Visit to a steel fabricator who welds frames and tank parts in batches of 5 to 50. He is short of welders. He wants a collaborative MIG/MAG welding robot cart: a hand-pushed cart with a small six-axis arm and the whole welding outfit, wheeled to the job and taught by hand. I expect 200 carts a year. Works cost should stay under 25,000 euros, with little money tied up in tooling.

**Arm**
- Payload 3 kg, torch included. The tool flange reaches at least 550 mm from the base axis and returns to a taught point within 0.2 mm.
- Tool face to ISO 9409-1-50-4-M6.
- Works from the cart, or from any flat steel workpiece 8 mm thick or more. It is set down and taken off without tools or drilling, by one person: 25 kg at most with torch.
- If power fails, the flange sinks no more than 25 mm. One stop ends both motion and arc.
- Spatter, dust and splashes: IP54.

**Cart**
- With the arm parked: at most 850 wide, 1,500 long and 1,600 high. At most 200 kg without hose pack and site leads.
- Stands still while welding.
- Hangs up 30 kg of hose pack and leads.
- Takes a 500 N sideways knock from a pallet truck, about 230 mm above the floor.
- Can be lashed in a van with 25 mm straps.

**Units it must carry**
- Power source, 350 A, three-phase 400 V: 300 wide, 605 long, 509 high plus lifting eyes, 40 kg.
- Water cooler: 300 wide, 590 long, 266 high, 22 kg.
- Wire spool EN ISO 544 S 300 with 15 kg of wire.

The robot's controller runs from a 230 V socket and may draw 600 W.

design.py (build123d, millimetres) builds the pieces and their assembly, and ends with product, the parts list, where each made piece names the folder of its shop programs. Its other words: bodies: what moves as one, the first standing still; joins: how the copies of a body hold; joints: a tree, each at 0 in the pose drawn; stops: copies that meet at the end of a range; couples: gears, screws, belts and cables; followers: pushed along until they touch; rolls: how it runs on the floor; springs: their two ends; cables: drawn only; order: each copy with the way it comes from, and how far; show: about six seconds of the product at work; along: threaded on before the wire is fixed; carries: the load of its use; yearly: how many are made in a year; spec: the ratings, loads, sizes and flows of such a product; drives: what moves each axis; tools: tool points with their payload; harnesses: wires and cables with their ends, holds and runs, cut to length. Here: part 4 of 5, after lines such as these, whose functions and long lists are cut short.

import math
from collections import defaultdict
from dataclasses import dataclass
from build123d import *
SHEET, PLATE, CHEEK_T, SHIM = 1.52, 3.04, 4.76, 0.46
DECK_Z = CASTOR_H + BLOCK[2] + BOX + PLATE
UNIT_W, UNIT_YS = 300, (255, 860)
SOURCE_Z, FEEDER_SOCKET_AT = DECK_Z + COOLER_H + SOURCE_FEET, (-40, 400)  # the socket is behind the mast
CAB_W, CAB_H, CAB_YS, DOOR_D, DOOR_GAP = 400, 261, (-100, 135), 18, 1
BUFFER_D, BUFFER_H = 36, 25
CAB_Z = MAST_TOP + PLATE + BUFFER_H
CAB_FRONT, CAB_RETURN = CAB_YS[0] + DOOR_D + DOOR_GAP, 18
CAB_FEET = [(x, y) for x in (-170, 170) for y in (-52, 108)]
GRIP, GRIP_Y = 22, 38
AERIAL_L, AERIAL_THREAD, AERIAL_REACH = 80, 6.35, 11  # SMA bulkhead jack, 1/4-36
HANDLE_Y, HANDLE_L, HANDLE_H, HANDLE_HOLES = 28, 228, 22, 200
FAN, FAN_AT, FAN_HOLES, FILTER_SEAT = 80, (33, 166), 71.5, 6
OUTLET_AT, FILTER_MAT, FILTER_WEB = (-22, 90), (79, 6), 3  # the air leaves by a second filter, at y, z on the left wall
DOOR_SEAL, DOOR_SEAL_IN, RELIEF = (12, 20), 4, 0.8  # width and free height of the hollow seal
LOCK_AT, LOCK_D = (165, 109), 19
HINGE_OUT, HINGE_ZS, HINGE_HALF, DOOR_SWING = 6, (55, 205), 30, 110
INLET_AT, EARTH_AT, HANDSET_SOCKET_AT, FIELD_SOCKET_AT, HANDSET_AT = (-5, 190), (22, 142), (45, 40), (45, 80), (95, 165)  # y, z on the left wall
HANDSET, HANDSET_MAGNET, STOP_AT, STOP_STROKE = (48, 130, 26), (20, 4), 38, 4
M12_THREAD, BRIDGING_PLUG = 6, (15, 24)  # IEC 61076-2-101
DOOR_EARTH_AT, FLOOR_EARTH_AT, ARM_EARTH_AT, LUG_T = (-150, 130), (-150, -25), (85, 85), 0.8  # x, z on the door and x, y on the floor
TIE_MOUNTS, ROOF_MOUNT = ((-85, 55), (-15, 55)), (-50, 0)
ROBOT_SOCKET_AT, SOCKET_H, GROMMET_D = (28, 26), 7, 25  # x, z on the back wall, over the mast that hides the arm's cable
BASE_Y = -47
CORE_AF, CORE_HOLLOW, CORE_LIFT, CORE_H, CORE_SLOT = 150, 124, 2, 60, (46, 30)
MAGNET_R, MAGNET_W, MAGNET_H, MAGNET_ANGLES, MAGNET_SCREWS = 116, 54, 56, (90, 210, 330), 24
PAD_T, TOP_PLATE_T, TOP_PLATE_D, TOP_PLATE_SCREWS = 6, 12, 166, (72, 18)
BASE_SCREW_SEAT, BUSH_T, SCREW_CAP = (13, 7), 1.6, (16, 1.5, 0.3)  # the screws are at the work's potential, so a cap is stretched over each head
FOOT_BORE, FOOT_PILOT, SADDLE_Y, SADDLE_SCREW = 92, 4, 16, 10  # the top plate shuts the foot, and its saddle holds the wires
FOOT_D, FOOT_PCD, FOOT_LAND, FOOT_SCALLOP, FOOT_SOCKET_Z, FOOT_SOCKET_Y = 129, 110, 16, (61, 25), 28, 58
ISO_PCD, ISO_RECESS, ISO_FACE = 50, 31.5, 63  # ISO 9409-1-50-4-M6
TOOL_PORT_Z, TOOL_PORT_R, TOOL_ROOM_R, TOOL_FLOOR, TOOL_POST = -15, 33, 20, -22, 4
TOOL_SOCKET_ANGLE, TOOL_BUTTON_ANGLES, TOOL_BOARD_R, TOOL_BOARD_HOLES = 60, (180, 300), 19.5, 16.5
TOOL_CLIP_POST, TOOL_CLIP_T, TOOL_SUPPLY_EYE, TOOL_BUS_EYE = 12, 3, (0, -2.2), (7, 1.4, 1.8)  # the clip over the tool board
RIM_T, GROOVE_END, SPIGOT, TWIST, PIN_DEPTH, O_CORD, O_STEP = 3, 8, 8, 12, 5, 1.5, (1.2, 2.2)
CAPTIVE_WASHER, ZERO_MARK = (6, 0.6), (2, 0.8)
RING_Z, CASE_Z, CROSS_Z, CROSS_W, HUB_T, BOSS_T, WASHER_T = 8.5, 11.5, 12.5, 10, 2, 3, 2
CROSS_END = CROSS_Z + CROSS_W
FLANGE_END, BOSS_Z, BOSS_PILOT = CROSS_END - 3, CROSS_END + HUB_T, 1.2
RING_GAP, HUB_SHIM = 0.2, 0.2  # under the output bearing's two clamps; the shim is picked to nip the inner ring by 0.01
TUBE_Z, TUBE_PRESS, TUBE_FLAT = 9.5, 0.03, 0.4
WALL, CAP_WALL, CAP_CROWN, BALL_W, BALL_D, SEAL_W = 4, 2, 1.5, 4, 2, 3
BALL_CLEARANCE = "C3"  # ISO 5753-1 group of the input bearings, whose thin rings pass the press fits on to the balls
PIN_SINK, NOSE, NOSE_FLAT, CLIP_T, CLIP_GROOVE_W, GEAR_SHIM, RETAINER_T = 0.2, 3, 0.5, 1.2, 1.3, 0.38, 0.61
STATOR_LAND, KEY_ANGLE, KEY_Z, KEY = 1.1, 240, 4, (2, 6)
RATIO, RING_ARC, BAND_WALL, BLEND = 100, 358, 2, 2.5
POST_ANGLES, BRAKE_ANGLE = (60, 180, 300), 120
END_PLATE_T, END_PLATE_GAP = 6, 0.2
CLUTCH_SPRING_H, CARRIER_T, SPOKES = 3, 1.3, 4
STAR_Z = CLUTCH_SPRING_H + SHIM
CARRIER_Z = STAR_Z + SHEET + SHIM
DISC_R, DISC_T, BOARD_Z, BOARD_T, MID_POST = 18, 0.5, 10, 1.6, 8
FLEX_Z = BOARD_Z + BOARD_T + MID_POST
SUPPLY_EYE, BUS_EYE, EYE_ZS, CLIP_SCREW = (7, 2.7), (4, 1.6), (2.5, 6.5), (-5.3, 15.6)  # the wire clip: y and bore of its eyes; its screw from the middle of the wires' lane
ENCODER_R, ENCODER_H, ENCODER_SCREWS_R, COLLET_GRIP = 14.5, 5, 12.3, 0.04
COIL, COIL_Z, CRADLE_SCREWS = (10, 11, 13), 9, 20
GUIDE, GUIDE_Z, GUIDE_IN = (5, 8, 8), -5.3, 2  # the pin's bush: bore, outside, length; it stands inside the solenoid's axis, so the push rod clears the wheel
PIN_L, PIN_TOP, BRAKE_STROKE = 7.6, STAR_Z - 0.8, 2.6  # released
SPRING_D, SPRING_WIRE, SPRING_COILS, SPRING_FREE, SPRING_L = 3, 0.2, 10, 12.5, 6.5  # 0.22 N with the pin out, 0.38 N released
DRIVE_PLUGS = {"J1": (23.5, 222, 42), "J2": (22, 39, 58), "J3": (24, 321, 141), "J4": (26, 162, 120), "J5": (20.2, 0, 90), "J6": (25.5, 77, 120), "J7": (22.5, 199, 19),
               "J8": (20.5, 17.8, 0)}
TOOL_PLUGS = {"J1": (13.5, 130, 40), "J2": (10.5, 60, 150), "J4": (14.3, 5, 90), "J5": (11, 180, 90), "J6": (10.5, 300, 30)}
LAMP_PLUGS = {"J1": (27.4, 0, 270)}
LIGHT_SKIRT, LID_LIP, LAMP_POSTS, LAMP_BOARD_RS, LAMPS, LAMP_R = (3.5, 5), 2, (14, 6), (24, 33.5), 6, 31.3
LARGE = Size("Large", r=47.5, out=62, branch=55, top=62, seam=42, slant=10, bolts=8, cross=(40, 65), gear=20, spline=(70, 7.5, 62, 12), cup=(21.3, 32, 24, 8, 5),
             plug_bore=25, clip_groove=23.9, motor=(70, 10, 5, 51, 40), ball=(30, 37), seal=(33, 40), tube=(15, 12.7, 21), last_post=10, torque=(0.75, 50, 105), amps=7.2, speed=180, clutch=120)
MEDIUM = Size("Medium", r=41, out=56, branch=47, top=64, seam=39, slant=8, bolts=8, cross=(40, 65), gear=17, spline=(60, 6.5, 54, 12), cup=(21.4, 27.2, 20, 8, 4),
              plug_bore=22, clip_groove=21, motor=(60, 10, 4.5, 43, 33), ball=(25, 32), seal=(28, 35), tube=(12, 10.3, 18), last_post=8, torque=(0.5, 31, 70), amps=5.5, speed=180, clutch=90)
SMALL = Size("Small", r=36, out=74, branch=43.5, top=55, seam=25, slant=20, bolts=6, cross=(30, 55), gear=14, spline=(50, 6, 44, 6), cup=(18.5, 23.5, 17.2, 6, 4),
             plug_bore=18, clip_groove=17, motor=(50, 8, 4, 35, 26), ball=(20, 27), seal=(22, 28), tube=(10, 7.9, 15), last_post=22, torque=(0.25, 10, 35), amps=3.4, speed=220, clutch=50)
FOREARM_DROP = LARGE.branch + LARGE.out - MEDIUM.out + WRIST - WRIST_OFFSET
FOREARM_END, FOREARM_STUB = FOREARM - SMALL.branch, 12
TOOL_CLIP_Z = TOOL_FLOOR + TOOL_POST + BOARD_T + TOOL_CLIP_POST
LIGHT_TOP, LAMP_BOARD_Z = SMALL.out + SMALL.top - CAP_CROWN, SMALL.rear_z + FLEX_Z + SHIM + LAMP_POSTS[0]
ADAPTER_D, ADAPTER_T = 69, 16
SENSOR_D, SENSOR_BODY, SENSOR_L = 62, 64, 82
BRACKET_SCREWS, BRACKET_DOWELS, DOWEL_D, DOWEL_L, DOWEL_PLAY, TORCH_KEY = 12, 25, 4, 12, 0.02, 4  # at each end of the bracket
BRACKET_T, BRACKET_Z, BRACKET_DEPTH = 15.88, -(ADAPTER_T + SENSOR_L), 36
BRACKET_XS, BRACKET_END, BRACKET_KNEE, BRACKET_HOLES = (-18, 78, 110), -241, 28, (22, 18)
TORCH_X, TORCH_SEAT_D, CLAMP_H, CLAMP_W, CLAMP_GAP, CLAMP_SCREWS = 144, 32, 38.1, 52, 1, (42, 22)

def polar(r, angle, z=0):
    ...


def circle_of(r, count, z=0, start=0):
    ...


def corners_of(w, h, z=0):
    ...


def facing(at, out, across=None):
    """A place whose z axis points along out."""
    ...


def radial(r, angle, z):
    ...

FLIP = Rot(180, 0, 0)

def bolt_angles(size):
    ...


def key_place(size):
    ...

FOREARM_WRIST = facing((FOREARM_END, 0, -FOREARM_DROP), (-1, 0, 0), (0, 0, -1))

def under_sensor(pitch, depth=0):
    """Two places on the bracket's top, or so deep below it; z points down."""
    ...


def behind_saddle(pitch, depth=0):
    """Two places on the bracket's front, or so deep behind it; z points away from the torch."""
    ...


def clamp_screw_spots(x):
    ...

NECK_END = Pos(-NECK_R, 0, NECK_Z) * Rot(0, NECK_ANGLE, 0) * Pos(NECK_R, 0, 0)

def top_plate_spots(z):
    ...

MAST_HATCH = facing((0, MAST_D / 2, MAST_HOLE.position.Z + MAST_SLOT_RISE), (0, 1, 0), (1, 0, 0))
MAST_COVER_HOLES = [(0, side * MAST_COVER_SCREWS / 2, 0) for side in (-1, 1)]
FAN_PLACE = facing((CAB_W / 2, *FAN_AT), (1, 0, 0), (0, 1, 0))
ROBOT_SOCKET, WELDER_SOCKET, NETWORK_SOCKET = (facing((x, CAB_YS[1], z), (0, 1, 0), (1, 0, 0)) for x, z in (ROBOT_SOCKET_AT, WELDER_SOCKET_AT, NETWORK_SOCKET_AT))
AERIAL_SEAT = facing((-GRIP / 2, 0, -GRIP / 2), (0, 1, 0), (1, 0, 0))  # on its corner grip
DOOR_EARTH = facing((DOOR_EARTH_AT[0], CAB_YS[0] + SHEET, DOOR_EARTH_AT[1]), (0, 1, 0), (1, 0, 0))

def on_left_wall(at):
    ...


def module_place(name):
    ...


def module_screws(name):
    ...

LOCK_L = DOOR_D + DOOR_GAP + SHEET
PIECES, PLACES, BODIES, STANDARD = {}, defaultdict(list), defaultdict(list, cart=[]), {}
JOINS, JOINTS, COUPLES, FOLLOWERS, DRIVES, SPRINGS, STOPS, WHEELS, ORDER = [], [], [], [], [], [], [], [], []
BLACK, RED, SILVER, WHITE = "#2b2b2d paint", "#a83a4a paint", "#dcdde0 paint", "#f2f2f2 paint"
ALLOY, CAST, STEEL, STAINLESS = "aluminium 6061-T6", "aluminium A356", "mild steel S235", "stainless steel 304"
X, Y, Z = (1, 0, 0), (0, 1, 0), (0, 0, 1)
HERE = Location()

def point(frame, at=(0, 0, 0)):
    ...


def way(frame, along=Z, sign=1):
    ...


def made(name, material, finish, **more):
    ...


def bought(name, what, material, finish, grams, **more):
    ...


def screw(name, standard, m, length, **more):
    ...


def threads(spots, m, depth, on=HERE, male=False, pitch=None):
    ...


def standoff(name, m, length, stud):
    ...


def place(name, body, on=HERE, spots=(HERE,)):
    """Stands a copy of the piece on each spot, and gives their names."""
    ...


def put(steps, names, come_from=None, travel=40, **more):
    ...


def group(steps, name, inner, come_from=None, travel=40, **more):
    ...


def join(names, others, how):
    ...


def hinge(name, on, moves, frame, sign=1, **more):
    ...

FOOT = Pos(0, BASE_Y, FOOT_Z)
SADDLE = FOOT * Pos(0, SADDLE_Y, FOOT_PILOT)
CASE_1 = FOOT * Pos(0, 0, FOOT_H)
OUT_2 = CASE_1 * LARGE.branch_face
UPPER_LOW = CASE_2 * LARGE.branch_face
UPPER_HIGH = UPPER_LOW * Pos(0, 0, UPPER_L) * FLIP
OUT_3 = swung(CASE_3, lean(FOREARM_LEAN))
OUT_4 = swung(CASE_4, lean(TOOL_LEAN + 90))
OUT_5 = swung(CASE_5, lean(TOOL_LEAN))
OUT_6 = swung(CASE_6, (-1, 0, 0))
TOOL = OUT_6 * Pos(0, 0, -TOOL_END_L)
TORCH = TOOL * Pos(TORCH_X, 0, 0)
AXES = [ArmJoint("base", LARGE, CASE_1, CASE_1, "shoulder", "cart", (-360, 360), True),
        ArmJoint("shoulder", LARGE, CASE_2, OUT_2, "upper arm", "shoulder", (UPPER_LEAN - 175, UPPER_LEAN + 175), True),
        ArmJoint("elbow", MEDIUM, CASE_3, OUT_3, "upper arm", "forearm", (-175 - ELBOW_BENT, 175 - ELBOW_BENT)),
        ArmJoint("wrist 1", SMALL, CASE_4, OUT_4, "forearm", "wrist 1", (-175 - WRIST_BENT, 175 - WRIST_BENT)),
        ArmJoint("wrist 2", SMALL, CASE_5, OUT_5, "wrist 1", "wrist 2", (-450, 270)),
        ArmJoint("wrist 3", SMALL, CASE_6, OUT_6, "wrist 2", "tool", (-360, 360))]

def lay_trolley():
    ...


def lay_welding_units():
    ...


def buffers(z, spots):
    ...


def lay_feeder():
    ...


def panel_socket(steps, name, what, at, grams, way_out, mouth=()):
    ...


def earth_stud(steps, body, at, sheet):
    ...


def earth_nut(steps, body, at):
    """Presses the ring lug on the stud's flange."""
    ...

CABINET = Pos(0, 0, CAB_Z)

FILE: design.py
def lay_controller():
    steps, door_steps, at, doorway = [], [], CABINET, [0, -300, 0]
    shell = put(steps, place(made("Cabinet shell", "steel DC01", WHITE), "cart", at))
    earths = [at * on_left_wall(EARTH_AT) * Pos(0, 0, -SHEET) * FLIP, at * Pos(*FLOOR_EARTH_AT, SHEET)]
    earth_stud(steps, "cart", earths[0], shell)
    floor = put(steps, place(made("Cabinet floor", "steel DC01", WHITE), "cart", at), (0, 0, -1))
    earth_stud(steps, "cart", earths[1], floor)
    roof = put(steps, place(made("Cabinet roof", "steel DC01", WHITE), "cart", at * Pos(0, 0, CAB_H - SHEET)), Z)
    join(floor + roof, shell, "weld")  # TIG corner seams
    door = put(door_steps, place(made("Door", "steel DC01", WHITE), "door", at * Pos(0, CAB_YS[0], 0)))
    earth_stud(door_steps, "door", at * DOOR_EARTH, door)
    earths.append(at * Pos(*ARM_EARTH_AT, SHEET))
    earth_stud(steps, "cart", earths[2], floor)
    what = f"weld-on hinge {2 * HINGE_HALF} x 10 with a grooved pin and a stop at {DOOR_SWING} degrees"
    for z in HINGE_ZS:
        pivot = at * Pos(-CAB_W / 2 - HINGE_OUT, CAB_FRONT + 5, z)
        leaf = put(steps, place(bought("Hinge leaf", what + ", pin half", STEEL, WHITE, 22), "cart", pivot), (-1, 0, 0))
        knuckle = put(door_steps, place(bought("Hinge knuckle", what + ", socket half", STEEL, WHITE, 16), "door", pivot), (-1, 0, 0))
        join(leaf, shell, "weld")
        join(knuckle, door, "weld")
    lock = at * facing((LOCK_AT[0], CAB_YS[0], LOCK_AT[1]), (0, -1, 0), X)
    hinge("door", "cart", "door", pivot, -1, range=[0, DOOR_SWING], after={"lock": 90})
    STOPS.append({"joint": "door", "at": DOOR_SWING, "between": leaf + knuckle})
    for side in (1, -1):
        corner, corner_steps = at * Pos(side * CAB_W / 2, GRIP_Y, CAB_H) * Rot(0, 45 * (side - 1), 0), []
        grip = put(corner_steps, place(made("Corner grip", "PA12", "#c9c9c9 plastic"), "cart", corner))
        aerial = bought("Aerial", "Wi-Fi stub aerial whose 1/4-36 bulkhead stud is an SMA jack", "TPE", "#6b5a2e plastic", 9, threads=threads([HERE], AERIAL_THREAD, AERIAL_REACH, male=True, pitch=0.706))
        put(corner_steps, place(aerial, "cart", corner * AERIAL_SEAT), Y, 15)
        nut = bought("Aerial nut", "panel nut 1/4-36", "brass", "brass", 0.5, threads=threads([HERE], AERIAL_THREAD, 2, pitch=0.706))
        put(corner_steps, place(nut, "cart", corner * AERIAL_SEAT * Pos(0, 0, -2)), (0, -1, 0), 15)
        group(steps, f"{'right' if side > 0 else 'left'} corner", corner_steps, path=[[0, 0, -30], [-side * 40, 0, 0], doorway])
        join(grip, shell + roof, "glue")
    seal = bought("Door seal", "self-adhesive hollow EPDM door seal {} x {}, vulcanised into a frame".format(*DOOR_SEAL), "rubber EPDM", "black rubber", 110)
    join(put(door_steps, place(seal, "door", at * facing((0, CAB_YS[0] + SHEET, CAB_H / 2), Y, X)), Y), door, "glue")
    what = "quarter-turn cam lock 19 x 20 with detents"
    barrel = put(door_steps, place(bought("Lock body", what, "zinc", "chrome", 30, threads=threads([HERE], LOCK_D, LOCK_L - 0.1, male=True, pitch=1)), "door", lock), (0, -1, 0))
    put(door_steps, place(bought("Lock nut", "panel nut M19 x 1", "brass", "nickel", 4, threads=threads([HERE], LOCK_D, 3, pitch=1)), "door", lock * Pos(0, 0, -SHEET)), Y, 25)
    cam = put(door_steps, place(bought("Lock cam", what, "steel", "chrome", 22), "lock", lock), Y, 28)
    hinge("lock", "door", "lock", lock, range=[0, 90], holds_by=barrel + cam)
    earth_nut(door_steps, "door", at * DOOR_EARTH)
    for stud in earths:
        earth_nut(steps, "cart", stud)
    panel_socket(steps, "Welder socket", "M12 panel socket, 12 poles, for the power source's interface and its two stop channels", at * WELDER_SOCKET, 20, [60, -300, 30])
    panel_socket(steps, "Network socket", "M12 Ethernet panel feed-through, X-coded, with a socket at each end", at * NETWORK_SOCKET, 20, [-60, -300, 30])
    holes = [(s * HANDLE_HOLES / 2, 0, 0) for s in (-1, 1)]
    top = at * Pos(0, HANDLE_Y, CAB_H)
    put(steps, place(bought("Carry handle", "strap handle 228 with M6 inserts", "PA6", "#2a2a2c plastic", 70, threads=threads(holes, 6, 11, FLIP)), "cart", top), Z)
    put(steps, place(screw("Cabinet screw", "ISO7380", 6, 10), "cart", top * Pos(0, 0, -SHEET) * FLIP, holes), path=[[0, 0, -30], doorway])
    fan = at * FAN_PLACE
    PIECES["Fan nut"] = {"bought": "ISO4032 M4"}
    what, outlet = "fan filter 80 with a fleece mat, IP54", at * on_left_wall(OUTLET_AT)
    for vent in (fan, outlet):
        cover = place(bought("Fan filter", what, "ABS", "#333335 plastic", 25), "cart", vent)
        put(steps, cover + place(bought("Filter mat", what, "polyester felt", "#3a3a3c felt", 2), "cart", vent), way(vent))
    put(steps, place(screw("Filter screw", "ISO7380", 4, 12), "cart", outlet, corners_of(FAN_HOLES, FAN_HOLES, FILTER_SEAT)), way(outlet))
    put(steps, place("Fan nut", "cart", outlet * FLIP, corners_of(FAN_HOLES, FAN_HOLES, SHEET)), path=[[30, 0, 0], doorway])
    put(steps, place(screw("Fan screw", "ISO7380", 4, 40), "cart", fan, corners_of(FAN_HOLES, FAN_HOLES, FILTER_SEAT)), X, 45)
    put(steps, place(bought("Fan", "fan 80 x 25, 48 V 2 W", "PBT", "black plastic", 80), "cart", fan * Pos(0, 0, -SHEET)), path=[[-40, 0, 0], doorway])
    put(steps, place(bought("Finger guard", "wire finger guard 80", "steel", "chrome", 15), "cart", fan * FLIP * Pos(0, 0, 25 + SHEET)), path=[[-20, 0, 0], doorway])
    put(steps, place("Fan nut", "cart", fan * FLIP, corners_of(FAN_HOLES, FAN_HOLES, 27 + SHEET)), path=[[-20, 0, 0], doorway])
    modules = {"Power supply": ("enclosed power supply 100 to 240 V in, 48 V 12.5 A 600 W out", "aluminium", 1500), "Computer": ("fanless industrial computer, 48 V 30 W, CAN, Ethernet and Wi-Fi", BLACK, 900),
               "Safety unit": ("safety and I/O unit 48 V with two 16 A contactors, a force-guided volt-free contact on each, fuses of 8 and 2 A, brake chopper, 16 inputs and 16 outputs", "#d8b400 plastic", 700), "Braking resistor": ("braking resistor 10 ohm 100 W", "aluminium", 180)}
    for name, (what, finish, grams) in modules.items():
        put(steps, place(bought(name, what, "aluminium", finish, grams, threads=threads(module_screws(name), 4, 9, FLIP)), "cart", at * module_place(name)), path=[doorway])
        put(steps, place(screw("Module screw", "ISO7380", 4, 8), "cart", at * module_place(name) * Pos(0, 0, -SHEET) * FLIP, module_screws(name)), Y)
    inlet, holes = at * on_left_wall(INLET_AT), [(s * 20, 0, 0) for s in (-1, 1)]
    put(steps, place(bought("Mains inlet", "IEC C14 inlet with switch, 8 A fuse and filter, 250 V", "PA6", "black plastic", 90, threads=threads(holes, 4, 8, FLIP)), "cart", inlet), (-1, 0, 0), 60)
    put(steps, place("Module screw", "cart", inlet * Pos(0, 0, -SHEET) * FLIP, holes), path=[[55, 0, 0], doorway])
    panel_socket(steps, "Robot socket", "M12 power panel socket, L-coded, 4 poles and earth on its shell, 63 V 16 A, M16 panel thread", at * ROBOT_SOCKET, 25, [0, -300, 30])
    panel_socket(steps, "Handset socket", "M12 panel socket, 8 poles, for the handset's emergency stop and keys", at * on_left_wall(HANDSET_SOCKET_AT), 20, doorway)
    field = at * on_left_wall(FIELD_SOCKET_AT)
    panel_socket(steps, "Field socket", "M12 panel socket, female, 12 poles, for an outside stop and signals", field, 20, doorway, threads([(0, 0, SOCKET_H)], 12, M12_THREAD + 2, pitch=1))
    bridge = bought("Bridging plug", "M12 bridging plug, 12 poles, with links from pin 1 to 2 and from 3 to 4", "brass", "nickel", 14, threads=threads([HERE], 12, M12_THREAD, male=True, pitch=1))
    put(steps, place(bridge, "cart", field * Pos(0, 0, SOCKET_H)), way(field))
    mounts = place(bought("Tie mount", "adhesive cable tie mount 19 x 19", "PA6", "white plastic", 0.8), "cart", at, [(*p, SHEET) for p in TIE_MOUNTS])
    join(put(steps, mounts, path=[[0, 0, 30], doorway]), floor, "glue")
    join(put(steps, place("Tie mount", "cart", at * Pos(*ROOF_MOUNT, CAB_H - SHEET) * FLIP), path=[[0, 0, -30], doorway]), roof, "glue")
    buffers(CAB_Z - BUFFER_H, CAB_FEET)
    group(ORDER, "controller", steps, (0, -1, 0), 300)
    put(ORDER, place("Cabinet screw", "cart", at, [(*p, SHEET) for p in CAB_FEET]), path=[[0, 0, 30], doorway])
    group(ORDER, "door", door_steps, path=[[0, 0, HINGE_HALF + 5], [-14, 0, 0], doorway])
    PIECES["Hinge clip"] = {"bought": "DIN6799 4"}
    put(ORDER, place("Hinge clip", "cart", Pos(0, 0, HINGE_HALF + 0.1), PLACES["Hinge leaf"]), (-1, 0, 0), 15)
    what, seat = "wired handset with a 60 N magnet in its back, power, enable and start keys and a latching emergency stop, 2 NC, 24 V", at * on_left_wall(HANDSET_AT)
    handset = place(bought("Handset", what, "ABS", "#e3c620 plastic", 140), "cart", seat)
    button = place(bought("Stop button", what, "ABS", "#c0281e plastic", 12), "stop button", seat * Pos(0, STOP_AT, 0))
    magnet = place(bought("Handset magnet", what, "neodymium magnet", "nickel", 10), "cart", seat)
    put(ORDER, handset + button + magnet, way(seat))
    join(magnet, shell, "magnet")
    JOINTS.append({"name": "stop", "type": "slide", "on": "cart", "moves": "stop button", "at": point(seat, (0, STOP_AT, 0)), "axis": way(seat, Z, -1), "range": [0, STOP_STROKE], "holds_by": handset + button})
    STOPS.extend({"joint": "stop", "at": end, "between": button + handset} for end in (0, STOP_STROKE))


def lay_magnetic_base():
    steps, at = [], Pos(0, BASE_Y, DECK_Z)
    put(steps, place(made("Magnet block", ALLOY, "aluminium"), "cart", at * Pos(0, 0, CORE_LIFT)))
    what = "switchable permanent magnet 54 x 54, 1.8 kN, with detents"
    holes = [facing((-MAGNET_W / 2, s * MAGNET_SCREWS / 2, CORE_LIFT + CORE_H / 2), (-1, 0, 0)) for s in (-1, 1)]
    for k, angle in enumerate(MAGNET_ANGLES, 1):
        seat = at * Rot(0, 0, angle) * Pos(MAGNET_R, 0, 0)
        magnet = place(bought("Magnet", what, "steel", "nickel", 950, threads=threads(holes, 6, 14)), "cart", seat)
        handle = place(bought("Magnet handle", what, "steel", "#30323c plastic", 130), f"magnet handle {k}", seat * Rot(0, 0, 90 - angle))
        put(steps, magnet + handle + place(bought("Magnet cover", what, "PA6", "#e3dd52 plastic", 20), "cart", seat), way(seat, X))
        put(steps, place(screw("Magnet screw", "ISO4762", 6, 40), "cart", seat * Pos(CORE_HOLLOW / 2 + MAGNET_W / 2 - MAGNET_R, 0, 0), holes), way(seat, X, -1), 45)
        join(magnet, ["Deck-1"], "magnet")
        hinge(f"magnet {k}", "cart", f"magnet handle {k}", seat, range=[0, 180], holds_by=magnet + handle)
    plate = FOOT * Pos(0, 0, -TOP_PLATE_T)
    put(steps, place(made("Insulating pad", "phenolic laminate", "#d9d6cc plastic"), "cart", plate * Pos(0, 0, -PAD_T)), Z)
    put(steps, place(made("Top plate", ALLOY, "aluminium"), "cart", plate), Z)
    seats = top_plate_spots(TOP_PLATE_T - BASE_SCREW_SEAT[1])
    put(steps, place(bought("Insulating bush", "glass-epoxy shoulder washer M6, 12 x 1.6 with a 4.5 sleeve", "glass epoxy", "#c9cf9a plastic", 0.35), "cart", plate, seats), Z)
    heads = put(steps, place(screw("Base screw", "ISO4762", 6, 25), "cart", plate * Pos(0, 0, BUSH_T), seats), Z)
    cap = bought("Insulating cap", "flanged silicone cap for an M6 socket head in a 13 counterbore", "silicone", "#c4c5c8 plastic", 0.7)
    for head, over in zip(heads, put(steps, place(cap, "cart", plate * Pos(0, 0, BUSH_T), seats), Z)):
        join([over], [head], "press")
    put(steps, place(bought("Tie saddle", "screw-down cable tie saddle for M3", "PA6", "white plastic", 0.5), "cart", SADDLE), Z)
    put(steps, place("Frame screw", "cart", SADDLE * Pos(SADDLE_SCREW, 0, 1.5)), Z)
    PIECES["Foot O-ring"] = {"bought": f"ORING {FOOT_BORE}x{O_CORD}"}
    put(steps, place("Foot O-ring", "cart", FOOT * Pos(0, 0, O_STEP[1] / 2)), Z)
    group(ORDER, "magnetic base", steps, Z, 120)
    put(ORDER, place(made("Foot", ALLOY, "aluminium"), "cart", FOOT), Z)
    put(ORDER, place("Base screw", "cart", FOOT, circle_of(FOOT_PCD / 2, 4, FOOT_LAND, 45)), Z, 120)
    put(ORDER, place("Robot socket", "cart", FOOT * radial(FOOT_SOCKET_Y, 90, FOOT_SOCKET_Z)), Y, 20)
    hatch = PLACES["Mast"][0] * MAST_HATCH
    put(ORDER, place(made("Mast cover", STEEL, BLACK), "cart", hatch), Y)
    put(ORDER, place("Frame screw", "cart", hatch * Pos(0, 0, SHEET), MAST_COVER_HOLES), Y)


def build_joint(axis):
    """One joint on the bench, up to its flexible plate; gives the steps."""
    size, case, out, rear, steps, motor_steps = axis.size, axis.case, axis.output, axis.rear, [], []
    fixed, output = axis.case_body, axis.output_body
    rotor, clutch, brake, catch = (f"{axis.name} {part}" for part in ("rotor", "clutch", "brake", "brake pin"))
    back, front, deep = way(case), way(case, Z, -1), size.out + size.top

    def own(name, material, finish, **more):
        return made(f"{size.name} {name}", material, finish, **more)

    def stock(name, what, material, finish, grams, **more):
        return bought(f"{size.name} {name}", what, material, finish, round(grams), **more)

    def bearing(name, kind, bore, outside, width, z, outer_body, inner_body, suffix=""):
        what, grams = f"{kind} {bore} x {outside} x {width}{suffix}", (outside ** 2 - bore ** 2) * width * 0.0028
        return [place(stock(f"{name} {ring} ring", what, "bearing steel", "ground steel", grams), body, case * Pos(0, 0, z))[0] for ring, body in (("outer", outer_body), ("inner", inner_body))]

    def input_bearing(z):
        return bearing("input bearing", "sealed thin section ball bearing", *size.ball, BALL_W, z, fixed, rotor, f", clearance {BALL_CLEARANCE}")

    housing = put(steps, place(own("housing", CAST, RED), fixed, case))
    put(steps, bearing("output bearing", "crossed roller bearing", *size.cross, CROSS_W, CROSS_Z, fixed, output), front)
    ring = put(steps, place(own("bearing ring", ALLOY, RED), fixed, case), front)
    put(steps, place(screw("Bearing ring screw", "ISO10642", 3, 10), fixed, case * FLIP, circle_of(size.ring_screws_r, size.bolts, -RING_Z)), front)
    seal = stock("output seal", f"lip seal {2 * size.land_r:g} x {2 * size.land_r + 7:g} x {SEAL_W}", "rubber NBR", "black rubber", 2)
    join(put(steps, place(seal, fixed, case * Pos(0, 0, RING_Z + 0.2)), front), ring, "press")
    output_flange = put(steps, place(own("output flange", "aluminium 7075-T6", "aluminium"), output, out), front)
    what = f"shim ring {size.cross[0]} x {2 * size.land_r:g} x {HUB_SHIM}, picked from a set of 0.15 to 0.35 in steps of 0.01"
    put(steps, place(bought(f"{size.name} hub shim", what, "spring steel", "steel", 0.5), output, out * Pos(0, 0, CROSS_END)), back, deep)
    put(steps, place(own("hub", "aluminium 7075-T6", "aluminium"), output, out), back, deep)
    tube = put(steps, place(own("hollow shaft", STAINLESS, "steel"), output, out * Pos(0, 0, TUBE_Z)), back, deep)
    join(tube, output_flange, "press")
    gear = f"strain wave reducer, high-torque cup component set {size.gear} with hollow wave generator, {RATIO} to 1, {size.torque[1]} N m"
    grams = {20: (105, 37, 60), 17: (65, 29, 40), 14: (43, 20, 27)}[size.gear]
    cup = put(steps, place(stock("flexspline", gear, "alloy steel", "bright steel", grams[1]), output, out * Pos(0, 0, BOSS_Z)), back, deep)
    put(steps, place(own("washer ring", "steel C45", "steel"), output, out * Pos(0, 0, BOSS_Z + BOSS_T)), back, deep)
    put(steps, place(screw(f"Flexspline screw M{size.cup[4]}", "ISO4762", size.cup[4], 18), output, out, circle_of(size.cup[2] / 2, size.cup[3], BOSS_Z + BOSS_T + WASHER_T)), back, deep)
    put(steps, place(stock("circular spline", gear, "cast iron", "grey steel", grams[0]), fixed, case * Pos(0, 0, size.spline_z)), back, deep)

    support = put(motor_steps, place(own("stator support", ALLOY, "aluminium"), fixed, case))
    PIECES["Stator key"] = {"bought": "ISO2338 {}x{}".format(*KEY)}
    join(put(motor_steps, place("Stator key", fixed, case * key_place(size) * FLIP), way(case * key_place(size)), 10), support, "press")
    seal = stock("input seal", "lip seal {} x {} x {}".format(*size.seal, SEAL_W), "rubber NBR", "black rubber", 1)
    join(put(motor_steps, place(seal, fixed, case * Pos(0, 0, size.floor_z) * FLIP), back), support, "press")
    main = put(motor_steps, input_bearing(size.ball_z), front)
    shaft = put(motor_steps, place(own("rotor shaft", "steel C45", "steel"), rotor, case), back, 60)
    join(main[:1], support, "press")
    join(main[1:], shaft, "press")
    motor = f"frameless torque motor {size.motor[0]} x {size.motor[1]}, bore {size.motor[4]}, 48 V, {size.torque[0]} N m"
    weights = {70: (190, 60), 60: (140, 48), 50: (83, 32)}[size.motor[0]]
    magnets = put(motor_steps, place(stock("rotor", motor, "steel ring with neodymium magnets", "nickel", weights[1]), rotor, case * Pos(0, 0, size.stack_z)), back)
    join(magnets, shaft, "glue")
    put(motor_steps, place(own("bearing retainer", STAINLESS, "steel"), fixed, case * Pos(0, 0, size.support_z + GEAR_SHIM)), front)
    put(motor_steps, place(own("gear shim", STAINLESS, "steel"), fixed, case * Pos(0, 0, size.support_z)), front)
    plug = put(motor_steps, place(stock("wave generator", gear, "bearing steel", "bright steel", grams[2]), rotor, case * Pos(0, 0, size.spline_z)), front)
    join(plug, shaft, "press")  # the ground seat centres it, and the flat drives
    clip = stock("circlip", f"external circlip {size.plug_bore} x {CLIP_T}, DIN 471", "spring steel", "blackened steel", size.plug_bore / 14)
    put(motor_steps, place(clip, rotor, case * Pos(0, 0, size.nose_z + NOSE)), in_place="opened")
    seal = stock("shaft seal", "lip seal {} x {} x {}".format(*size.tube[::2], SEAL_W), "rubber NBR", "black rubber", 1)
    join(put(motor_steps, place(seal, rotor, case * Pos(0, 0, size.nose_z + SEAL_W) * FLIP), front), shaft, "press")
    floating = put(motor_steps, input_bearing(size.rear_z - END_PLATE_T), back)
    join(floating[1:], shaft, "press")
    group(steps, f"{axis.name} motor", motor_steps, back, deep)
    put(steps, place(screw("Gear screw", "ISO4762", 3, 16), fixed, case, circle_of(size.spline[2] / 2, size.spline[3], size.spline_z + 10, 180 / size.spline[3])), back, deep)
    stator = put(steps, place(stock("stator", motor, "laminated steel and copper", "copper", weights[0]), fixed, case * Pos(0, 0, size.stack_z)), back, deep)

    posts = [polar(size.post_r, angle) for angle in POST_ANGLES]
    brake_at = rear * Rot(0, 0, BRAKE_ANGLE) * Pos(size.brake_r, 0, 0)
    pin_at = brake_at * Pos(-GUIDE_IN, 0, 0)
    end_plate = put(steps, place(own("end plate", ALLOY, "aluminium"), fixed, rear), back, 50)
    put(steps, place(standoff("Board standoff", 2.5, BOARD_Z, 10), fixed, rear, posts), back, 50)
    guide = bought("Brake pin bush", "sintered bronze bush {} x {} x {}".format(*GUIDE), "sintered bronze", "bronze", 1.6)
    join(put(steps, place(guide, fixed, pin_at * Pos(0, 0, GUIDE_Z)), back), end_plate, "press")
    spring = put(steps, place(made("Brake spring", STAINLESS, "steel"), fixed, pin_at * Pos(0, 0, GUIDE_Z)), back)
    pin = put(steps, place(made("Brake pin", "stainless steel 420", "steel"), catch, pin_at), back)
    put(steps, place(own("spring seat", "steel C45", "blackened steel"), rotor, rear), back)
    what = f"crest-to-crest wave spring {size.ball[0]} x {2 * size.clutch_r:g}, {2 * CLUTCH_SPRING_H} high when free, {size.clutch} N at {CLUTCH_SPRING_H}"
    put(steps, place(stock("clutch spring", what, "spring steel", "steel", size.ball[0] / 10), rotor, rear), back)
    washer = own("friction washer", "phosphor bronze", "bronze")
    lining = put(steps, place(washer, rotor, rear * Pos(0, 0, CLUTCH_SPRING_H)), back)
    wheel = put(steps, place(own("brake wheel", "spring steel", "blackened steel"), clutch, rear * Pos(0, 0, STAR_Z)), back)
    put(steps, place(washer, rotor, rear * Pos(0, 0, STAR_Z + SHEET)), back)
    put(steps, place(own("disc carrier", "steel C45", "blackened steel"), rotor, rear * Pos(0, 0, CARRIER_Z)), back)
    disc = rear * Pos(0, 0, CARRIER_Z + CARRIER_T)
    put(steps, place(stock("encoder disc", f"reflective incremental encoder disc {2 * DISC_R} x {size.disc_bore}", "stainless steel", "blackened steel", 3), rotor, disc), back)
    put(steps, place(screw("Disc screw", "ISO7045", 2, 6), rotor, disc, circle_of(size.disc_screws_r, 3, DISC_T)), back)
    put(steps, place(made("Brake cradle", "PA12", "black plastic"), fixed, brake_at), back)
    what = f"push solenoid, frame 13 x 11 x 10, stroke {BRAKE_STROKE}: pulls in with 0.8 N on 48 V for 0.1 s, holds on 1 W"
    coil = place(bought("Brake solenoid", what, "zinc steel", "#28408a plastic", 6), fixed, brake_at * Pos(0, 0, COIL_Z))
    plunger = place(bought("Brake plunger", what, "steel", "steel", 1), brake, brake_at * Pos(0, 0, COIL_Z))
    put(steps, coil + plunger, back)
    strap = brake_at * Pos(0, 0, COIL_Z + COIL[2])
    put(steps, place(made("Brake strap", STAINLESS, "steel"), fixed, strap), back)
    put(steps, place(screw("Strap screw", "ISO4762", 2, 28), fixed, strap, [(-0.5, s * CRADLE_SCREWS / 2, SHEET) for s in (-1, 1)]), back)
    board_steps, lane = [], rear * Pos(size.lane, 0, 0)
    board = put(board_steps, place(own("drive board", "FR4", "green"), fixed, rear * Pos(0, 0, BOARD_Z)))
    wire_clip = put(board_steps, place(made("Fine wire clip" if axis is AXES[-1] else "Wire clip", "PA12", "black plastic"), fixed, lane), front)
    clip_screw = bought("Clip screw", "thread-forming pan head screw 2 x 6 for plastics", "steel", "zinc steel", 0.2, threads=threads([HERE], 2, 6, male=True, pitch=-0.9))
    put(board_steps, place(clip_screw, fixed, lane * Pos(*CLIP_SCREW, BOARD_Z + BOARD_T)), back)
    group(steps, f"{axis.name} board", board_steps, back)
    put(steps, place(standoff("Plate standoff", 2.5, MID_POST, 6), fixed, rear * Pos(0, 0, BOARD_Z + BOARD_T), posts), back)
    what, top = f"hollow-shaft absolute encoder {2 * ENCODER_R:g} x {ENCODER_H}, steel collet for a flatted shaft of {size.tube[0]}, 19 bit SPI, 5 V", rear * Pos(0, 0, FLEX_Z)
    encoder = place(stock("absolute encoder", what, "aluminium", "black plastic", 8, threads=threads(circle_of(ENCODER_SCREWS_R, 3), 2, 4.5)), fixed, top)
    encoder_hub = place(stock("encoder hub", what, "stainless spring steel 301", "steel", 1, flexible=True), output, out * Pos(0, 0, size.rear_z + FLEX_Z - ENCODER_H))
    put(steps, encoder + encoder_hub, back)
    join(encoder_hub, tube, "clamp")  # pulls off for a change of board, and goes back one way only
    plate = put(steps, place(own("flexible plate", "stainless spring steel 301", "steel"), fixed, top), back)
    put(steps, place(screw("Encoder screw", "ISO7045", 2, 4), fixed, top, circle_of(ENCODER_SCREWS_R, 3, SHIM)), back)
    bush = bought(f"{size.name} wire bush", f"push-in nylon edge bush for a tube of {size.tube[1]} bore", "PA6", "white plastic", 0.2)
    join(put(steps, place(bush, output, top), back), tube, "press")  # ribs grip the raw bore; drawn smooth
    post = standoff("Lamp standoff", 2.5, LAMP_POSTS[0], 6) if axis is AXES[-1] else standoff(f"{size.name} cap standoff", 2.5, size.last_post, 6)
    put(steps, place(post, fixed, top * Pos(0, 0, SHIM), posts), back)

    on, moves, sign = (output, fixed, 1) if axis.case_moves else (fixed, output, -1)
    facing_x = -1 if way(case)[0] < -0.5 else 1
    hinge(axis.name, on, moves, case, facing_x, range=list(axis.limits))
    hinge(rotor, fixed, rotor, case, facing_x)
    hinge(clutch, rotor, clutch, case, facing_x, holds_by=lining + wheel)
    COUPLES.append({"follows": rotor, "drive": axis.name, "ratio": sign * RATIO, "between": plug + cup, "unit": True})
    DRIVES.append({"joint": axis.name, "by": stator + magnets, "rated": size.torque[1], "peak": size.torque[2], "speed": size.speed, "brake": True})
    JOINTS.append({"name": brake, "type": "slide", "on": fixed, "moves": brake, "at": point(brake_at), "axis": back, "range": [0, BRAKE_STROKE], "holds_by": coil + plunger})  # held only while the coil has current
    STOPS.extend({"joint": brake, "at": at, "between": plunger + coil} for at in (0, BRAKE_STROKE))
    JOINTS.append({"name": catch, "type": "slide", "on": fixed, "moves": catch, "at": point(pin_at), "axis": back, "range": [0, BRAKE_STROKE]})
    FOLLOWERS.append({"joint": catch, "between": pin + plunger, "toward": 1})
    SPRINGS.append({"copy": spring[0], "from": [fixed, point(pin_at, (0, 0, GUIDE_Z))], "to": [catch, point(pin_at, (0, 0, GUIDE_Z + SPRING_L))]})
    axis.copies = {"housing": housing[0], "board": board[0], "clip": wire_clip[0], "stator": stator[0], "solenoid": coil[0], "encoder": encoder[0], "plate": plate[0]}
    return steps


def couple(size, face, body, arrives, steps, socket_arrives=False):
    """A twist coupling: the screws stand ready in the socket's face, the keyholes go over them and are turned home, the pin locks them, and ring and band close the groove."""
    prepared = steps if socket_arrives else ORDER
    PIECES[f"{size.name} O-ring"] = {"bought": f"ORING {2 * size.pilot_r:g}x{O_CORD}"}
    bolt = bought("Coupling screw", "hexagon screw M3 x 10, class 10.9, with captive hard washer {} x {}".format(*CAPTIVE_WASHER), "steel", "zinc steel", 1,
                  threads=threads([HERE], 3, 10 - CAPTIVE_WASHER[1], male=True))
    put(prepared, place(bolt, body, face, [Rot(0, 0, a) * Pos(size.bolt_r, 0, RIM_T) * Rot(0, 0, 30) for a in bolt_angles(size)]), way(face), 15)
    put(prepared, place(f"{size.name} O-ring", body, face * Pos(0, 0, -1.1)), way(face), 15)
    sign = -1 if socket_arrives else 1
    group(ORDER, arrives, steps, way(face, Z, sign), 20, turn={"at": point(face), "axis": way(face), "angle": -sign * TWIST})
    pin = face * radial(size.r - 1 - PIN_SINK, size.pin_angle, -PIN_DEPTH)
    put(ORDER, place(screw("Positioning pin", "ISO10642", 3, 14), body, pin), way(pin), 20)  # its cone shuts the hole behind the O-ring
    ring = put(ORDER, place(made(f"{size.name} sliding ring", "acetal (POM)", "white plastic", flexible=True), body, face), in_place="opened")
    band = put(ORDER, place(made(f"{size.name} band", "silicone", "#e4e2e0 plastic"), body, face), in_place="opened")
    join(band, ring, "press")  # the endless band is stretched on


def lay_status_light(axis):
    """The lamp board, and over it a cap of three bonded pieces."""
    steps, body, case, back = [], axis.case_body, axis.case, way(axis.case)
    put(ORDER, place(made("Lamp board", "FR4", "green"), body, case * Pos(0, 0, LAMP_BOARD_Z)), back)
    put(ORDER, place(standoff("Lid standoff", 2.5, LAMP_POSTS[1], 6), body, case, [polar(SMALL.post_r, a, LAMP_BOARD_Z + BOARD_T) for a in POST_ANGLES]), back)
    sleeve = put(steps, place(made("Lamp sleeve", ALLOY, "aluminium"), body, case))
    ring = put(steps, place(made("Light ring", "PC", "#8fd08a plastic"), body, case), back)
    lid = put(steps, place(made("Lamp lid", ALLOY, "aluminium"), body, case), back)
    join(ring, sleeve + lid, "glue")
    group(ORDER, "lamp cap", steps, back, 50)


def lay_arm():
    steps = [build_joint(axis) for axis in AXES]
    upper, forearm, end = [], [], []
    put(upper, place(made("Upper arm", ALLOY, SILVER), "upper arm", UPPER_LOW))
    put(forearm, place(made("Forearm", CAST, SILVER), "forearm", OUT_3))
    put(end, place(made("Tool end", ALLOY, "aluminium"), "tool", OUT_6))
    posts, inward = [(0, s * TOOL_BOARD_HOLES, 0) for s in (-1, 1)], way(OUT_6)
    put(end, place(standoff("Tool board standoff", 2, TOOL_POST, 2), "tool", OUT_6 * Pos(0, 0, TOOL_FLOOR), posts), inward)
    put(end, place(made("Tool board", "FR4", "green"), "tool", OUT_6 * Pos(0, 0, TOOL_FLOOR + TOOL_POST)), inward)
    put(end, place(standoff("Tool clip standoff", 2, TOOL_CLIP_POST, 4), "tool", OUT_6 * Pos(0, 0, TOOL_FLOOR + TOOL_POST + BOARD_T), posts), inward)
    thread = threads([HERE], 8, 10, male=True, pitch=0.5)
    socket = bought("Tool socket", "M8 panel socket, 4 poles, with leads", "brass", "#303030 plastic", 5, threads=thread)
    button = bought("Guiding button", "sealed push button M8 x 0.5, 24 V, with leads", "brass", "nickel", 4, threads=thread)
    for name, angle in ((socket, TOOL_SOCKET_ANGLE), *((button, a) for a in TOOL_BUTTON_ANGLES)):
        port = OUT_6 * radial(TOOL_PORT_R, angle, TOOL_PORT_Z)
        put(end, place(name, "tool", port), way(port))
    put(end, place(made("Tool clip", "PA12", "black plastic"), "tool", OUT_6 * Pos(0, 0, TOOL_CLIP_Z)), inward)
    put(end, place("Disc screw", "tool", OUT_6 * Pos(0, 0, TOOL_CLIP_Z + TOOL_CLIP_T), posts), inward)
    couple(LARGE, CASE_1, "cart", "joint 1", steps[0])
    couple(LARGE, OUT_2, "shoulder", "joint 2", steps[1])
    couple(LARGE, UPPER_LOW, "upper arm", "upper arm", upper)
    couple(MEDIUM, UPPER_HIGH, "upper arm", "joint 3", steps[2], True)
    couple(MEDIUM, OUT_3, "forearm", "forearm", forearm, True)
    couple(SMALL, OUT_3 * FOREARM_WRIST, "forearm", "joint 4", steps[3], True)
    couple(SMALL, OUT_4, "wrist 1", "joint 5", steps[4], True)
    couple(SMALL, OUT_5, "wrist 2", "joint 6", steps[5], True)
    couple(SMALL, OUT_6, "tool", "tool end", end, True)
    for axis in AXES:
        size = axis.size
        gasket = place(made(f"{size.name} cap gasket", "foam", "#c8c9cc plastic"), axis.case_body, axis.case * size.seam_plane.location)
        join(put(ORDER, gasket, way(axis.case), 60), [axis.copies["housing"]], "glue")
        if axis is AXES[-1]:
            lay_status_light(axis)
        else:
            put(ORDER, place(made(f"{size.name} cap", ALLOY, "aluminium"), axis.case_body, axis.case), way(axis.case), 50)
        put(ORDER, place(screw("Cap screw", "ISO7380", 2.5, 8), axis.case_body, axis.case, [polar(size.post_r, a, size.out + size.top - CAP_CROWN) for a in POST_ANGLES]), way(axis.case), 15)

def lay_torch():
    down, toward, sensor = way(TOOL, Z, -1), way(TOOL, X), TOOL * Pos(0, 0, -ADAPTER_T)
    PIECES["Dowel"], PIECES["Torch dowel"] = ({"bought": f"ISO2338 {d}x{DOWEL_L}"} for d in (6, DOWEL_D))
    join(put(ORDER, place("Dowel", "tool", TOOL * Pos(ISO_PCD / 2, 0, -DOWEL_L / 2)), down), ["Tool end-1"], "press")
    put(ORDER, place(made("Adapter", ALLOY, "aluminium"), "tool", TOOL), down)
    put(ORDER, place(screw("Adapter screw", "ISO4762", 6, 16), "tool", TOOL * FLIP, circle_of(ISO_PCD / 2, 4, ADAPTER_T - 6.5, 45)), down)
    below, beside = [(s * BRACKET_SCREWS / 2, 0, SENSOR_L) for s in (-1, 1)], [radial(SENSOR_D / 2 + 1, 0, z) for z in (-14, -40)]
    steps = []
    body = put(steps, place(bought("Shock sensor", "insulated torch collision sensor 62 x 82, 24 V, with lead and key pad port", "aluminium", "#353537 paint", 520,
                                   threads=threads(below, 6, 14, FLIP) + threads(beside, 4, 10)), "tool", sensor))
    join(put(steps, place("Dowel", "tool", sensor * Pos(ISO_PCD / 2, 0, -DOWEL_L / 2)), way(TOOL)), body, "press")
    join(put(steps, place("Torch dowel", "tool", TOOL, under_sensor(BRACKET_DOWELS, -DOWEL_L / 2)), down), body, "press")
    group(ORDER, "sensor", steps, down)
    put(ORDER, place(screw("Sensor screw", "ISO4762", 4, 60), "tool", sensor * FLIP, circle_of(ISO_PCD / 2, 4, SENSOR_BODY - 14, -22.5)), down, 80)
    pad = sensor * radial(SENSOR_D / 2 + 1, 0, -27)
    put(ORDER, place(bought("Teach pad", "teaching key pad 46 x 32 that plugs onto the collision sensor", "aluminium", SILVER, 70), "tool", pad), toward)
    put(ORDER, place(screw("Pad screw", "ISO4762", 4, 30), "tool", pad, [(x, 0, 22) for x in (-13, 13)]), toward)
    put(ORDER, place(made("Torch bracket", ALLOY, "aluminium"), "tool", TOOL), down)
    put(ORDER, place(screw("Bracket screw", "ISO4762", 6, 40), "tool", sensor * Pos(0, 0, 7 - BRACKET_DEPTH) * FLIP, below), down, 50)
    clamp, steps, away = TORCH * Pos(0, 0, BRACKET_END), [], way(TOOL, X, -1)
    saddle = put(steps, place(made("Clamp saddle", ALLOY, "aluminium"), "tool", clamp))
    join(put(steps, place("Torch dowel", "tool", TOOL, behind_saddle(BRACKET_DOWELS, -DOWEL_L / 2)), away), saddle, "press")
    join(put(steps, place("Torch dowel", "tool", clamp * radial(TORCH_SEAT_D / 2 - TORCH_KEY, 180, (CLAMP_H + BRACKET_DOWELS) / 2)), toward), saddle, "press")
    group(ORDER, "saddle", steps, toward)
    put(ORDER, place(screw("Saddle screw", "ISO4762", 6, 35), "tool", TOOL, behind_saddle(BRACKET_SCREWS, BRACKET_XS[2] - BRACKET_XS[1] - 7)), away, 45)
    what = "water-cooled robot MIG/MAG torch 500 A, 22 degree neck"
    body = place(bought("Torch body", what, "PA6-GF30", "#353537 plastic", 380), "tool", TORCH)
    put(ORDER, body + place(bought("Torch neck", what, "brass", "chrome", 380), "tool", TORCH) + place(bought("Gas nozzle", what, "brass", "brass", 70), "tool", TORCH * NECK_END), toward)
    cap = put(ORDER, place(made("Clamp cap", ALLOY, "aluminium"), "tool", clamp), toward)
    put(ORDER, place(screw("Clamp screw", "ISO4762", 4, 16), "tool", clamp, clamp_screw_spots(8)), toward)
    join(body, saddle + cap, "clamp")


lay_trolley()
lay_controller()
lay_magnetic_base()
lay_welding_units()
lay_feeder()
lay_arm()
lay_torch()


# ================================================================ Wiring
# Mains, 100 to 240 V 6 A: inlet with switch, 8 A fuse and filter > power supply. Case and door are earthed on studs of their own.
# 48 V 12.5 A: power supply > safety unit > computer and fan (fused at 2 A), braking resistor, and through two contactors the robot socket (8 A).
# The controller shares these 380 W among the drives: any one joint has its rated torque at full speed, and moves of several are slowed to suit.
# Stop, category 1: the two channels of the handset, or of an outside stop on the field socket, end the weld and halt the drives; then the contactors drop,
# and every brake pin springs out. A contact of each contactor opens one channel of the power source's stop input (ENABLE_1, ENABLE_2), which takes the supply
# from arc, wire drive and gas valve whatever WELD does. With no outside stop, the bridging plug links HALT_1A to 1B and 2A to 2B.
# If the supply fails in a move, the pins catch the brake wheels at speed, and the clutches slip until the joints stand.
# Handset, on 5 m of lead: stop, power, enable and start. A tablet or PC reaches the computer by the two aerials or the network socket.
# Arm: a red and black pair (48 V) and a twisted blue and white pair (CAN) run from board to board through the hollow shafts, held on both sides of each joint.
# The supply pair is AWG20 (8.8 A) as far as wrist 2; through wrists 2 and 3, which twist it most, it is AWG26 (3.3 A) behind the wrist boards' 3 A fuses.
# The robot cable's screen and earth core bond the arm's foot to the cabinet; the pad under the foot keeps welding current out of them.
# Each drive board: bridge > motor, 7.2, 5.5 or 3.4 A (J3); 48 V fused at 0.5 A > brake solenoid (J6); 5 V > absolute encoder (J7); 3.3 V > controller, disc reader.
# Wrist 3's board: 5 V 0.25 A and one data line (J8) > lamp board: blue with power, green when enabled, yellow in free drive, red at a fault.
# Tool board: 24 V 0.5 A and two signals > tool socket (J2) > shock sensor and teach pad; guiding buttons (J5, J6).
# Power source, 3 x 400 V: control lead from the safety unit; 400 V 1 A > cooler; 24 V by a pair each > wire drive (3.5 A) and gas valve; 350 A > welding lead > torch socket.
# The cooler's flow switch has its own lead to the power source: without flow the arc goes out, ARC_OK drops and the arm halts.
# Plugged in on site: the hose pack from torch socket and cooler to the torch, the work lead, the cylinder's gas hose, both mains leads,
# and an extension of the robot cable when the arm is set on the work.

HARNESSES = []
FOUR_CORES, EIGHT_CORES = "brown white blue black", "white brown green yellow grey pink blue red"
HANDSET_NETS, FIELD_NETS = "STOP_1A STOP_1B STOP_2A STOP_2B KEYS KEY_POWER KEY_ENABLE KEY_START", "HALT_1A HALT_1B HALT_2A HALT_2B +24V CELL_IN GND CELL_OUT"
WELDER_NETS, TOOL_NETS = "WELD ARC_OK GND SET_VALUE ENABLE_1A ENABLE_1B ENABLE_2A ENABLE_2B", "+24V INPUT GND IN_OUT"
ARM_AMPS = (8, 6, 4, 3, 2, 1.5, 0.5)  # without end, into each joint's board and the tool's
FREE_LENGTHS = {
    "Large motor": [41], "Medium motor": [36], "Small motor": [31], "Large brake": [30], "Medium brake": [28], "Small brake": [28], "Encoder": [24], "Tool lead": [22], "Lamp lead": [30],
    "Arm supply 1": [40, 225, 33], "Arm supply 2": [21, 171, 33], "Arm supply 3": [21, 252, 16], "Arm supply 4": [33, 392, 13], "Arm supply 5": [33, 152, 13], "Arm supply 6": [33, 149, 13], "Arm supply 7": [33, 128, 15],
    "Arm bus 1": [37, 225, 18], "Arm bus 2": [36, 168, 18], "Arm bus 3": [36, 250, 31], "Arm bus 4": [18, 392, 29], "Arm bus 5": [18, 150, 29], "Arm bus 6": [18, 146, 29], "Arm bus 7": [18, 130, 14],
    "Mains": [140], "Earth": [110], "Door earth": [200], "Arm earth": [80], "Cabinet": [115, 110, 72, 185, 135, 95, 310], "Robot cable": [870], "Feeder cable": [220, 183, 183, 212, 20, 215, 112],
    "Welder signals": [125], "Handset signals": [115], "Field signals": [115], "Safety bus": [170], "Robot bus": [165], "Network lead": [205], "Aerial lead 1": [175], "Aerial lead 2": [165, 215],
    "Handset lead": [5000], "Control lead": [290], "Cooler lead": [245], "Flow lead": [235], "Welding lead": [660], "Gas hose": [165], "Sensor lead": [105],
}


def harness(name, after, ends, holds, runs, lengths=None, cover=None, **contents):
    """A run lists its ends and holds with the points between them; the free lengths go in behind each but the last."""
    free = iter(FREE_LENGTHS.get(lengths or name, [0] * 20))
    runs = [[word for stop in run[:-1] for word in ([stop, next(free)] if isinstance(stop, str) else [stop])] + run[-1:] for run in runs]
    HARNESSES.append({"name": name, "after": after, "ends": ends, "holds": holds, "runs": [{"via": run, "cover": cover} if cover else run for run in runs], **contents})


def side_by_side(first, last, nets, size, colours, amps, pins=(1, 1)):
    return [[net, f"{first}.{pins[0] + k}", f"{last}.{pins[1] + k}", f"{size} {colour}", amps] for k, (net, colour) in enumerate(zip(nets.split(), colours.split()))]


def lead(name, after, first, through, last, nets, size, colours, amps, lengths=None, cover=None, pins=(1, 1)):
    """Wires side by side from one end to the other, through points and holds."""
    holds = {f"hold {k}": stop for k, stop in enumerate(through) if isinstance(stop, dict)}
    run = ["a", *(f"hold {k}" if isinstance(stop, dict) else stop for k, stop in enumerate(through)), "b"]
    harness(name, after, {"a": first, "b": last}, holds, [run], lengths, cover, wires=side_by_side("a", "b", nets, size, colours, amps, pins))


def cable(name, after, first, through, last, kind, d, nets="", colours="", amps=0):
    """One jacketed cable or hose, pin to like pin; the protective earth goes to the plug's leading PE contact."""
    cores = [[net, *[net if net == "PE" else str(pin)] * 2, colour, amps] for pin, (net, colour) in enumerate(zip(nets.split(), colours.split()), 1)]
    harness(name, after, {"a": first, "b": last}, {}, [["a", *through, "b"]], cables=[{"kind": kind, "d": d, "from": "a", "to": "b", **({"cores": cores} if cores else {"amps": amps})}])


def angled_plug(on, by, frame, mouth, leaves, **more):
    """On a socket whose mouth lies along the frame's z axis; the cable leaves it in a direction of the product."""
    return {"on": on, "by": by, "at": point(frame, (0, 0, mouth)), "out": way(frame), "exit": list(leaves), "row": list(Vector(way(frame)).cross(Vector(leaves))), **more}


def source_socket(at):
    return facing((at[0], UNIT_YS[0], SOURCE_Z + at[1]), (0, -1, 0))


def tie(on, frame, at, along):
    return {"tie": on, "at": point(frame, at), "along": way(frame, along)}


def wire_end(on, by, frame, at, out, row, pitch):
    return {"on": on, "by": by, "at": point(frame, at), "out": way(frame, out), "row": way(frame, row), "pitch": pitch}


def board_end(board, frame, plugs, ref, terminal=False):
    return {"board": board, "ref": ref, **({"out": way(frame, polar(1, plugs[ref][2] - 90))} if terminal else {"keyed": "each lead reaches its own socket only"})}


def drive_end(axis, ref):
    return board_end(axis.copies["board"], axis.rear, DRIVE_PLUGS, ref, ref in ("J1", "J2", "J3"))


def points(frame, *spots):
    return [point(frame, spot) for spot in spots]


def through_bore(axis, supply):
    """From the board along a spoke of the flexible plate, and straight down the hollow shaft to the output, with no slack that the twist could throw into a loop."""
    rise, spoke, height, lane = (polar(27, 270, 19), POST_ANGLES[2], 2.6, 1) if supply else (polar(25.5, 168, 22), POST_ANGLES[1], 1.6, 2.3)
    if supply and axis in AXES[-2:]:  # the thinner pair
        height = 1.8
    held = tie(axis.copies["plate"], axis.rear, polar(17.5, spoke, FLEX_Z + height), polar(1, spoke))
    down = points(axis.rear, polar(7, spoke, 24), polar(lane, spoke, FLEX_Z - 2)) + points(axis.case, polar(lane, spoke, GROOVE_END))
    return drive_end(axis, "J1" if supply else "J4"), [point(axis.rear, rise), held, *down]


def through_branch(axis, supply):
    """From the board through its notch and the wire clip, and past the stator support's flat into the branch."""
    size, y = axis.size, (SUPPLY_EYE if supply else BUS_EYE)[0]
    lane, level = size.lane, size.out - size.rear_z
    over = [] if supply else points(axis.rear, (23, 1, 24), (lane - 2, y, 18))
    held = {"by": axis.copies["clip"], "at": point(axis.rear, (lane - 1, y, sum(EYE_ZS) / 2)), "along": way(axis.rear)}
    down = points(axis.rear, *[(lane - 1, y - 1, -5)] * (level < -20), (lane + 1, y - 2, level + 6), (size.branch - 5, 2.5 if supply else -2, level + 1))
    return drive_end(axis, "J2" if supply else "J5"), [*over, held, *down]


def wire_joint(axis):
    size, rear, parts = axis.size, axis.rear, axis.copies
    name, last = axis.name.capitalize(), parts["plate"]
    winding = wire_end(parts["stator"], "lead", rear, (size.motor_r - 4, -4, -7), (0.6, 0, 0.8), (0, -1, 0), 2.2)
    lead(f"{name} motor", last, winding, points(rear, (size.motor_r + 2, -4, 3), (size.motor_r + 2, -4, 11)), drive_end(axis, "J3"), "U V W",
         "AWG24 silicone" if size is SMALL else "AWG22 silicone", "yellow red blue", size.amps, f"{size.name} motor")
    coil = wire_end(parts["solenoid"], "lead", rear * Rot(0, 0, BRAKE_ANGLE), (size.brake_r - 4.3, 0, 19), (-0.8, 0, 0.6), Y, 0.9)
    lead(f"{name} brake", last, coil, points(rear, polar(size.brake_r - 7, 105, 25), polar(22, 82, 24)), drive_end(axis, "J6"), "COIL BRAKE", "AWG28 PTFE", "red black", 0.1, f"{size.name} brake")
    encoder = wire_end(parts["encoder"], "lead", rear * Rot(0, 0, 222), (ENCODER_R, 0, FLEX_Z - 1.5), X, Y, 0.8)
    lead(f"{name} encoder", last, encoder, points(rear, polar(21, 222, 22), polar(22.5, 210, 25)), drive_end(axis, "J7"), "+5V GND SCK MISO MOSI CS", "AWG30 PTFE",
         "red black yellow green orange grey", 0.1, "Encoder")


def wire_arm():
    base, shoulder, elbow, wrist_1, wrist_2, wrist_3 = AXES
    bend = FOREARM_DROP - FOREARM_STUB
    forearm = points(OUT_3, (0, 0, -FOREARM_STUB), (0.3 * bend, 0, -FOREARM_STUB - 0.7 * bend), (bend, 0, -FOREARM_DROP))
    for kind, supply, nets, colours in (("supply", True, "+48V GND", "red black"), ("bus", False, "CANH CANL", "white blue")):
        aside = 2 if supply else -2
        tied = {**tie("Tie saddle-1", SADDLE, (aside, 0, 6.2 if supply else 5.6), Y), "after": "Robot socket-2"}
        foot = wire_end("Robot socket-2", "lead", FOOT, (0, FOOT_SOCKET_Y - 12, FOOT_SOCKET_Z + aside), (0, -1, 0), X, 4), [tied, *points(FOOT, (aside, 0, 26), (aside / 2, 0, 60))]
        eye, along = ((*TOOL_SUPPLY_EYE, TOOL_CLIP_T / 2), Z) if supply else (TOOL_BUS_EYE, X)
        clipped = {"by": "Tool clip-1", "at": point(OUT_6 * Pos(0, 0, TOOL_CLIP_Z), eye), "along": way(OUT_6, along), "after": "Tool clip-1"}
        tool = {**board_end("Tool board-1", OUT_6, TOOL_PLUGS, "J1" if supply else "J4", supply), "after": "Guiding button-2"}, [clipped]
        links = [(foot, [], through_bore(base, supply), "@joint 1"), (through_branch(base, supply), [], through_bore(shoulder, supply), "@joint 2"),
                 (through_branch(shoulder, supply), [], through_branch(elbow, supply), "@joint 3"), (through_bore(elbow, supply), forearm, through_branch(wrist_1, supply), "@joint 4"),
                 (through_bore(wrist_1, supply), [], through_branch(wrist_2, supply), "@joint 5"), (through_bore(wrist_2, supply), [], through_branch(wrist_3, supply), "@joint 6"),
                 (through_bore(wrist_3, supply), [], tool, "@tool end")]
        for k, (((first, out), between, (last, back), after), amps) in enumerate(zip(links, ARM_AMPS), 1):
            size, fused = f"AWG{28 if not supply else 26 if k > 5 else 20} PTFE flex", "FUSED>" * (supply and k > 4)
            lead(f"Arm {kind} {k}", after, first, out + between + back[::-1], last, fused + nets, size, colours, amps if supply else 0.05, cover=None if supply else "twisted")
    lamp, (_, angle, _) = wrist_3.case * Pos(0, 0, LAMP_BOARD_Z), LAMP_PLUGS["J1"]
    lead("Lamp lead", "Lid standoff-1", drive_end(wrist_3, "J8"), [point(lamp, polar(16, angle + 10, -1))], {"board": "Lamp board-1", "ref": "J1", "out": way(lamp, polar(-1, angle))},
         "+5V GND LIGHT", "AWG28 PTFE", "red black green", 0.25)
    ports = [("Tool socket-1", TOOL_SOCKET_ANGLE, "J2", TOOL_NETS, FOUR_CORES), ("Guiding button-1", TOOL_BUTTON_ANGLES[0], "J5", "FREE GND", "green black"),
             ("Guiding button-2", TOOL_BUTTON_ANGLES[1], "J6", "POINT GND", "yellow black")]
    for copy, angle, ref, nets, colours in ports:
        frame = OUT_6 * Rot(0, 0, angle)
        lead(f"Tool lead {ref}", copy, wire_end(copy, "lead", frame, (TOOL_PORT_R - 10, 0, TOOL_PORT_Z), (-1, 0, 0), Y, 1), points(frame, (18, 0, -11), (14.5, 0, -6)),
             board_end("Tool board-1", OUT_6, TOOL_PLUGS, ref), nets, "AWG28 PTFE", colours, 0.5, "Tool lead")
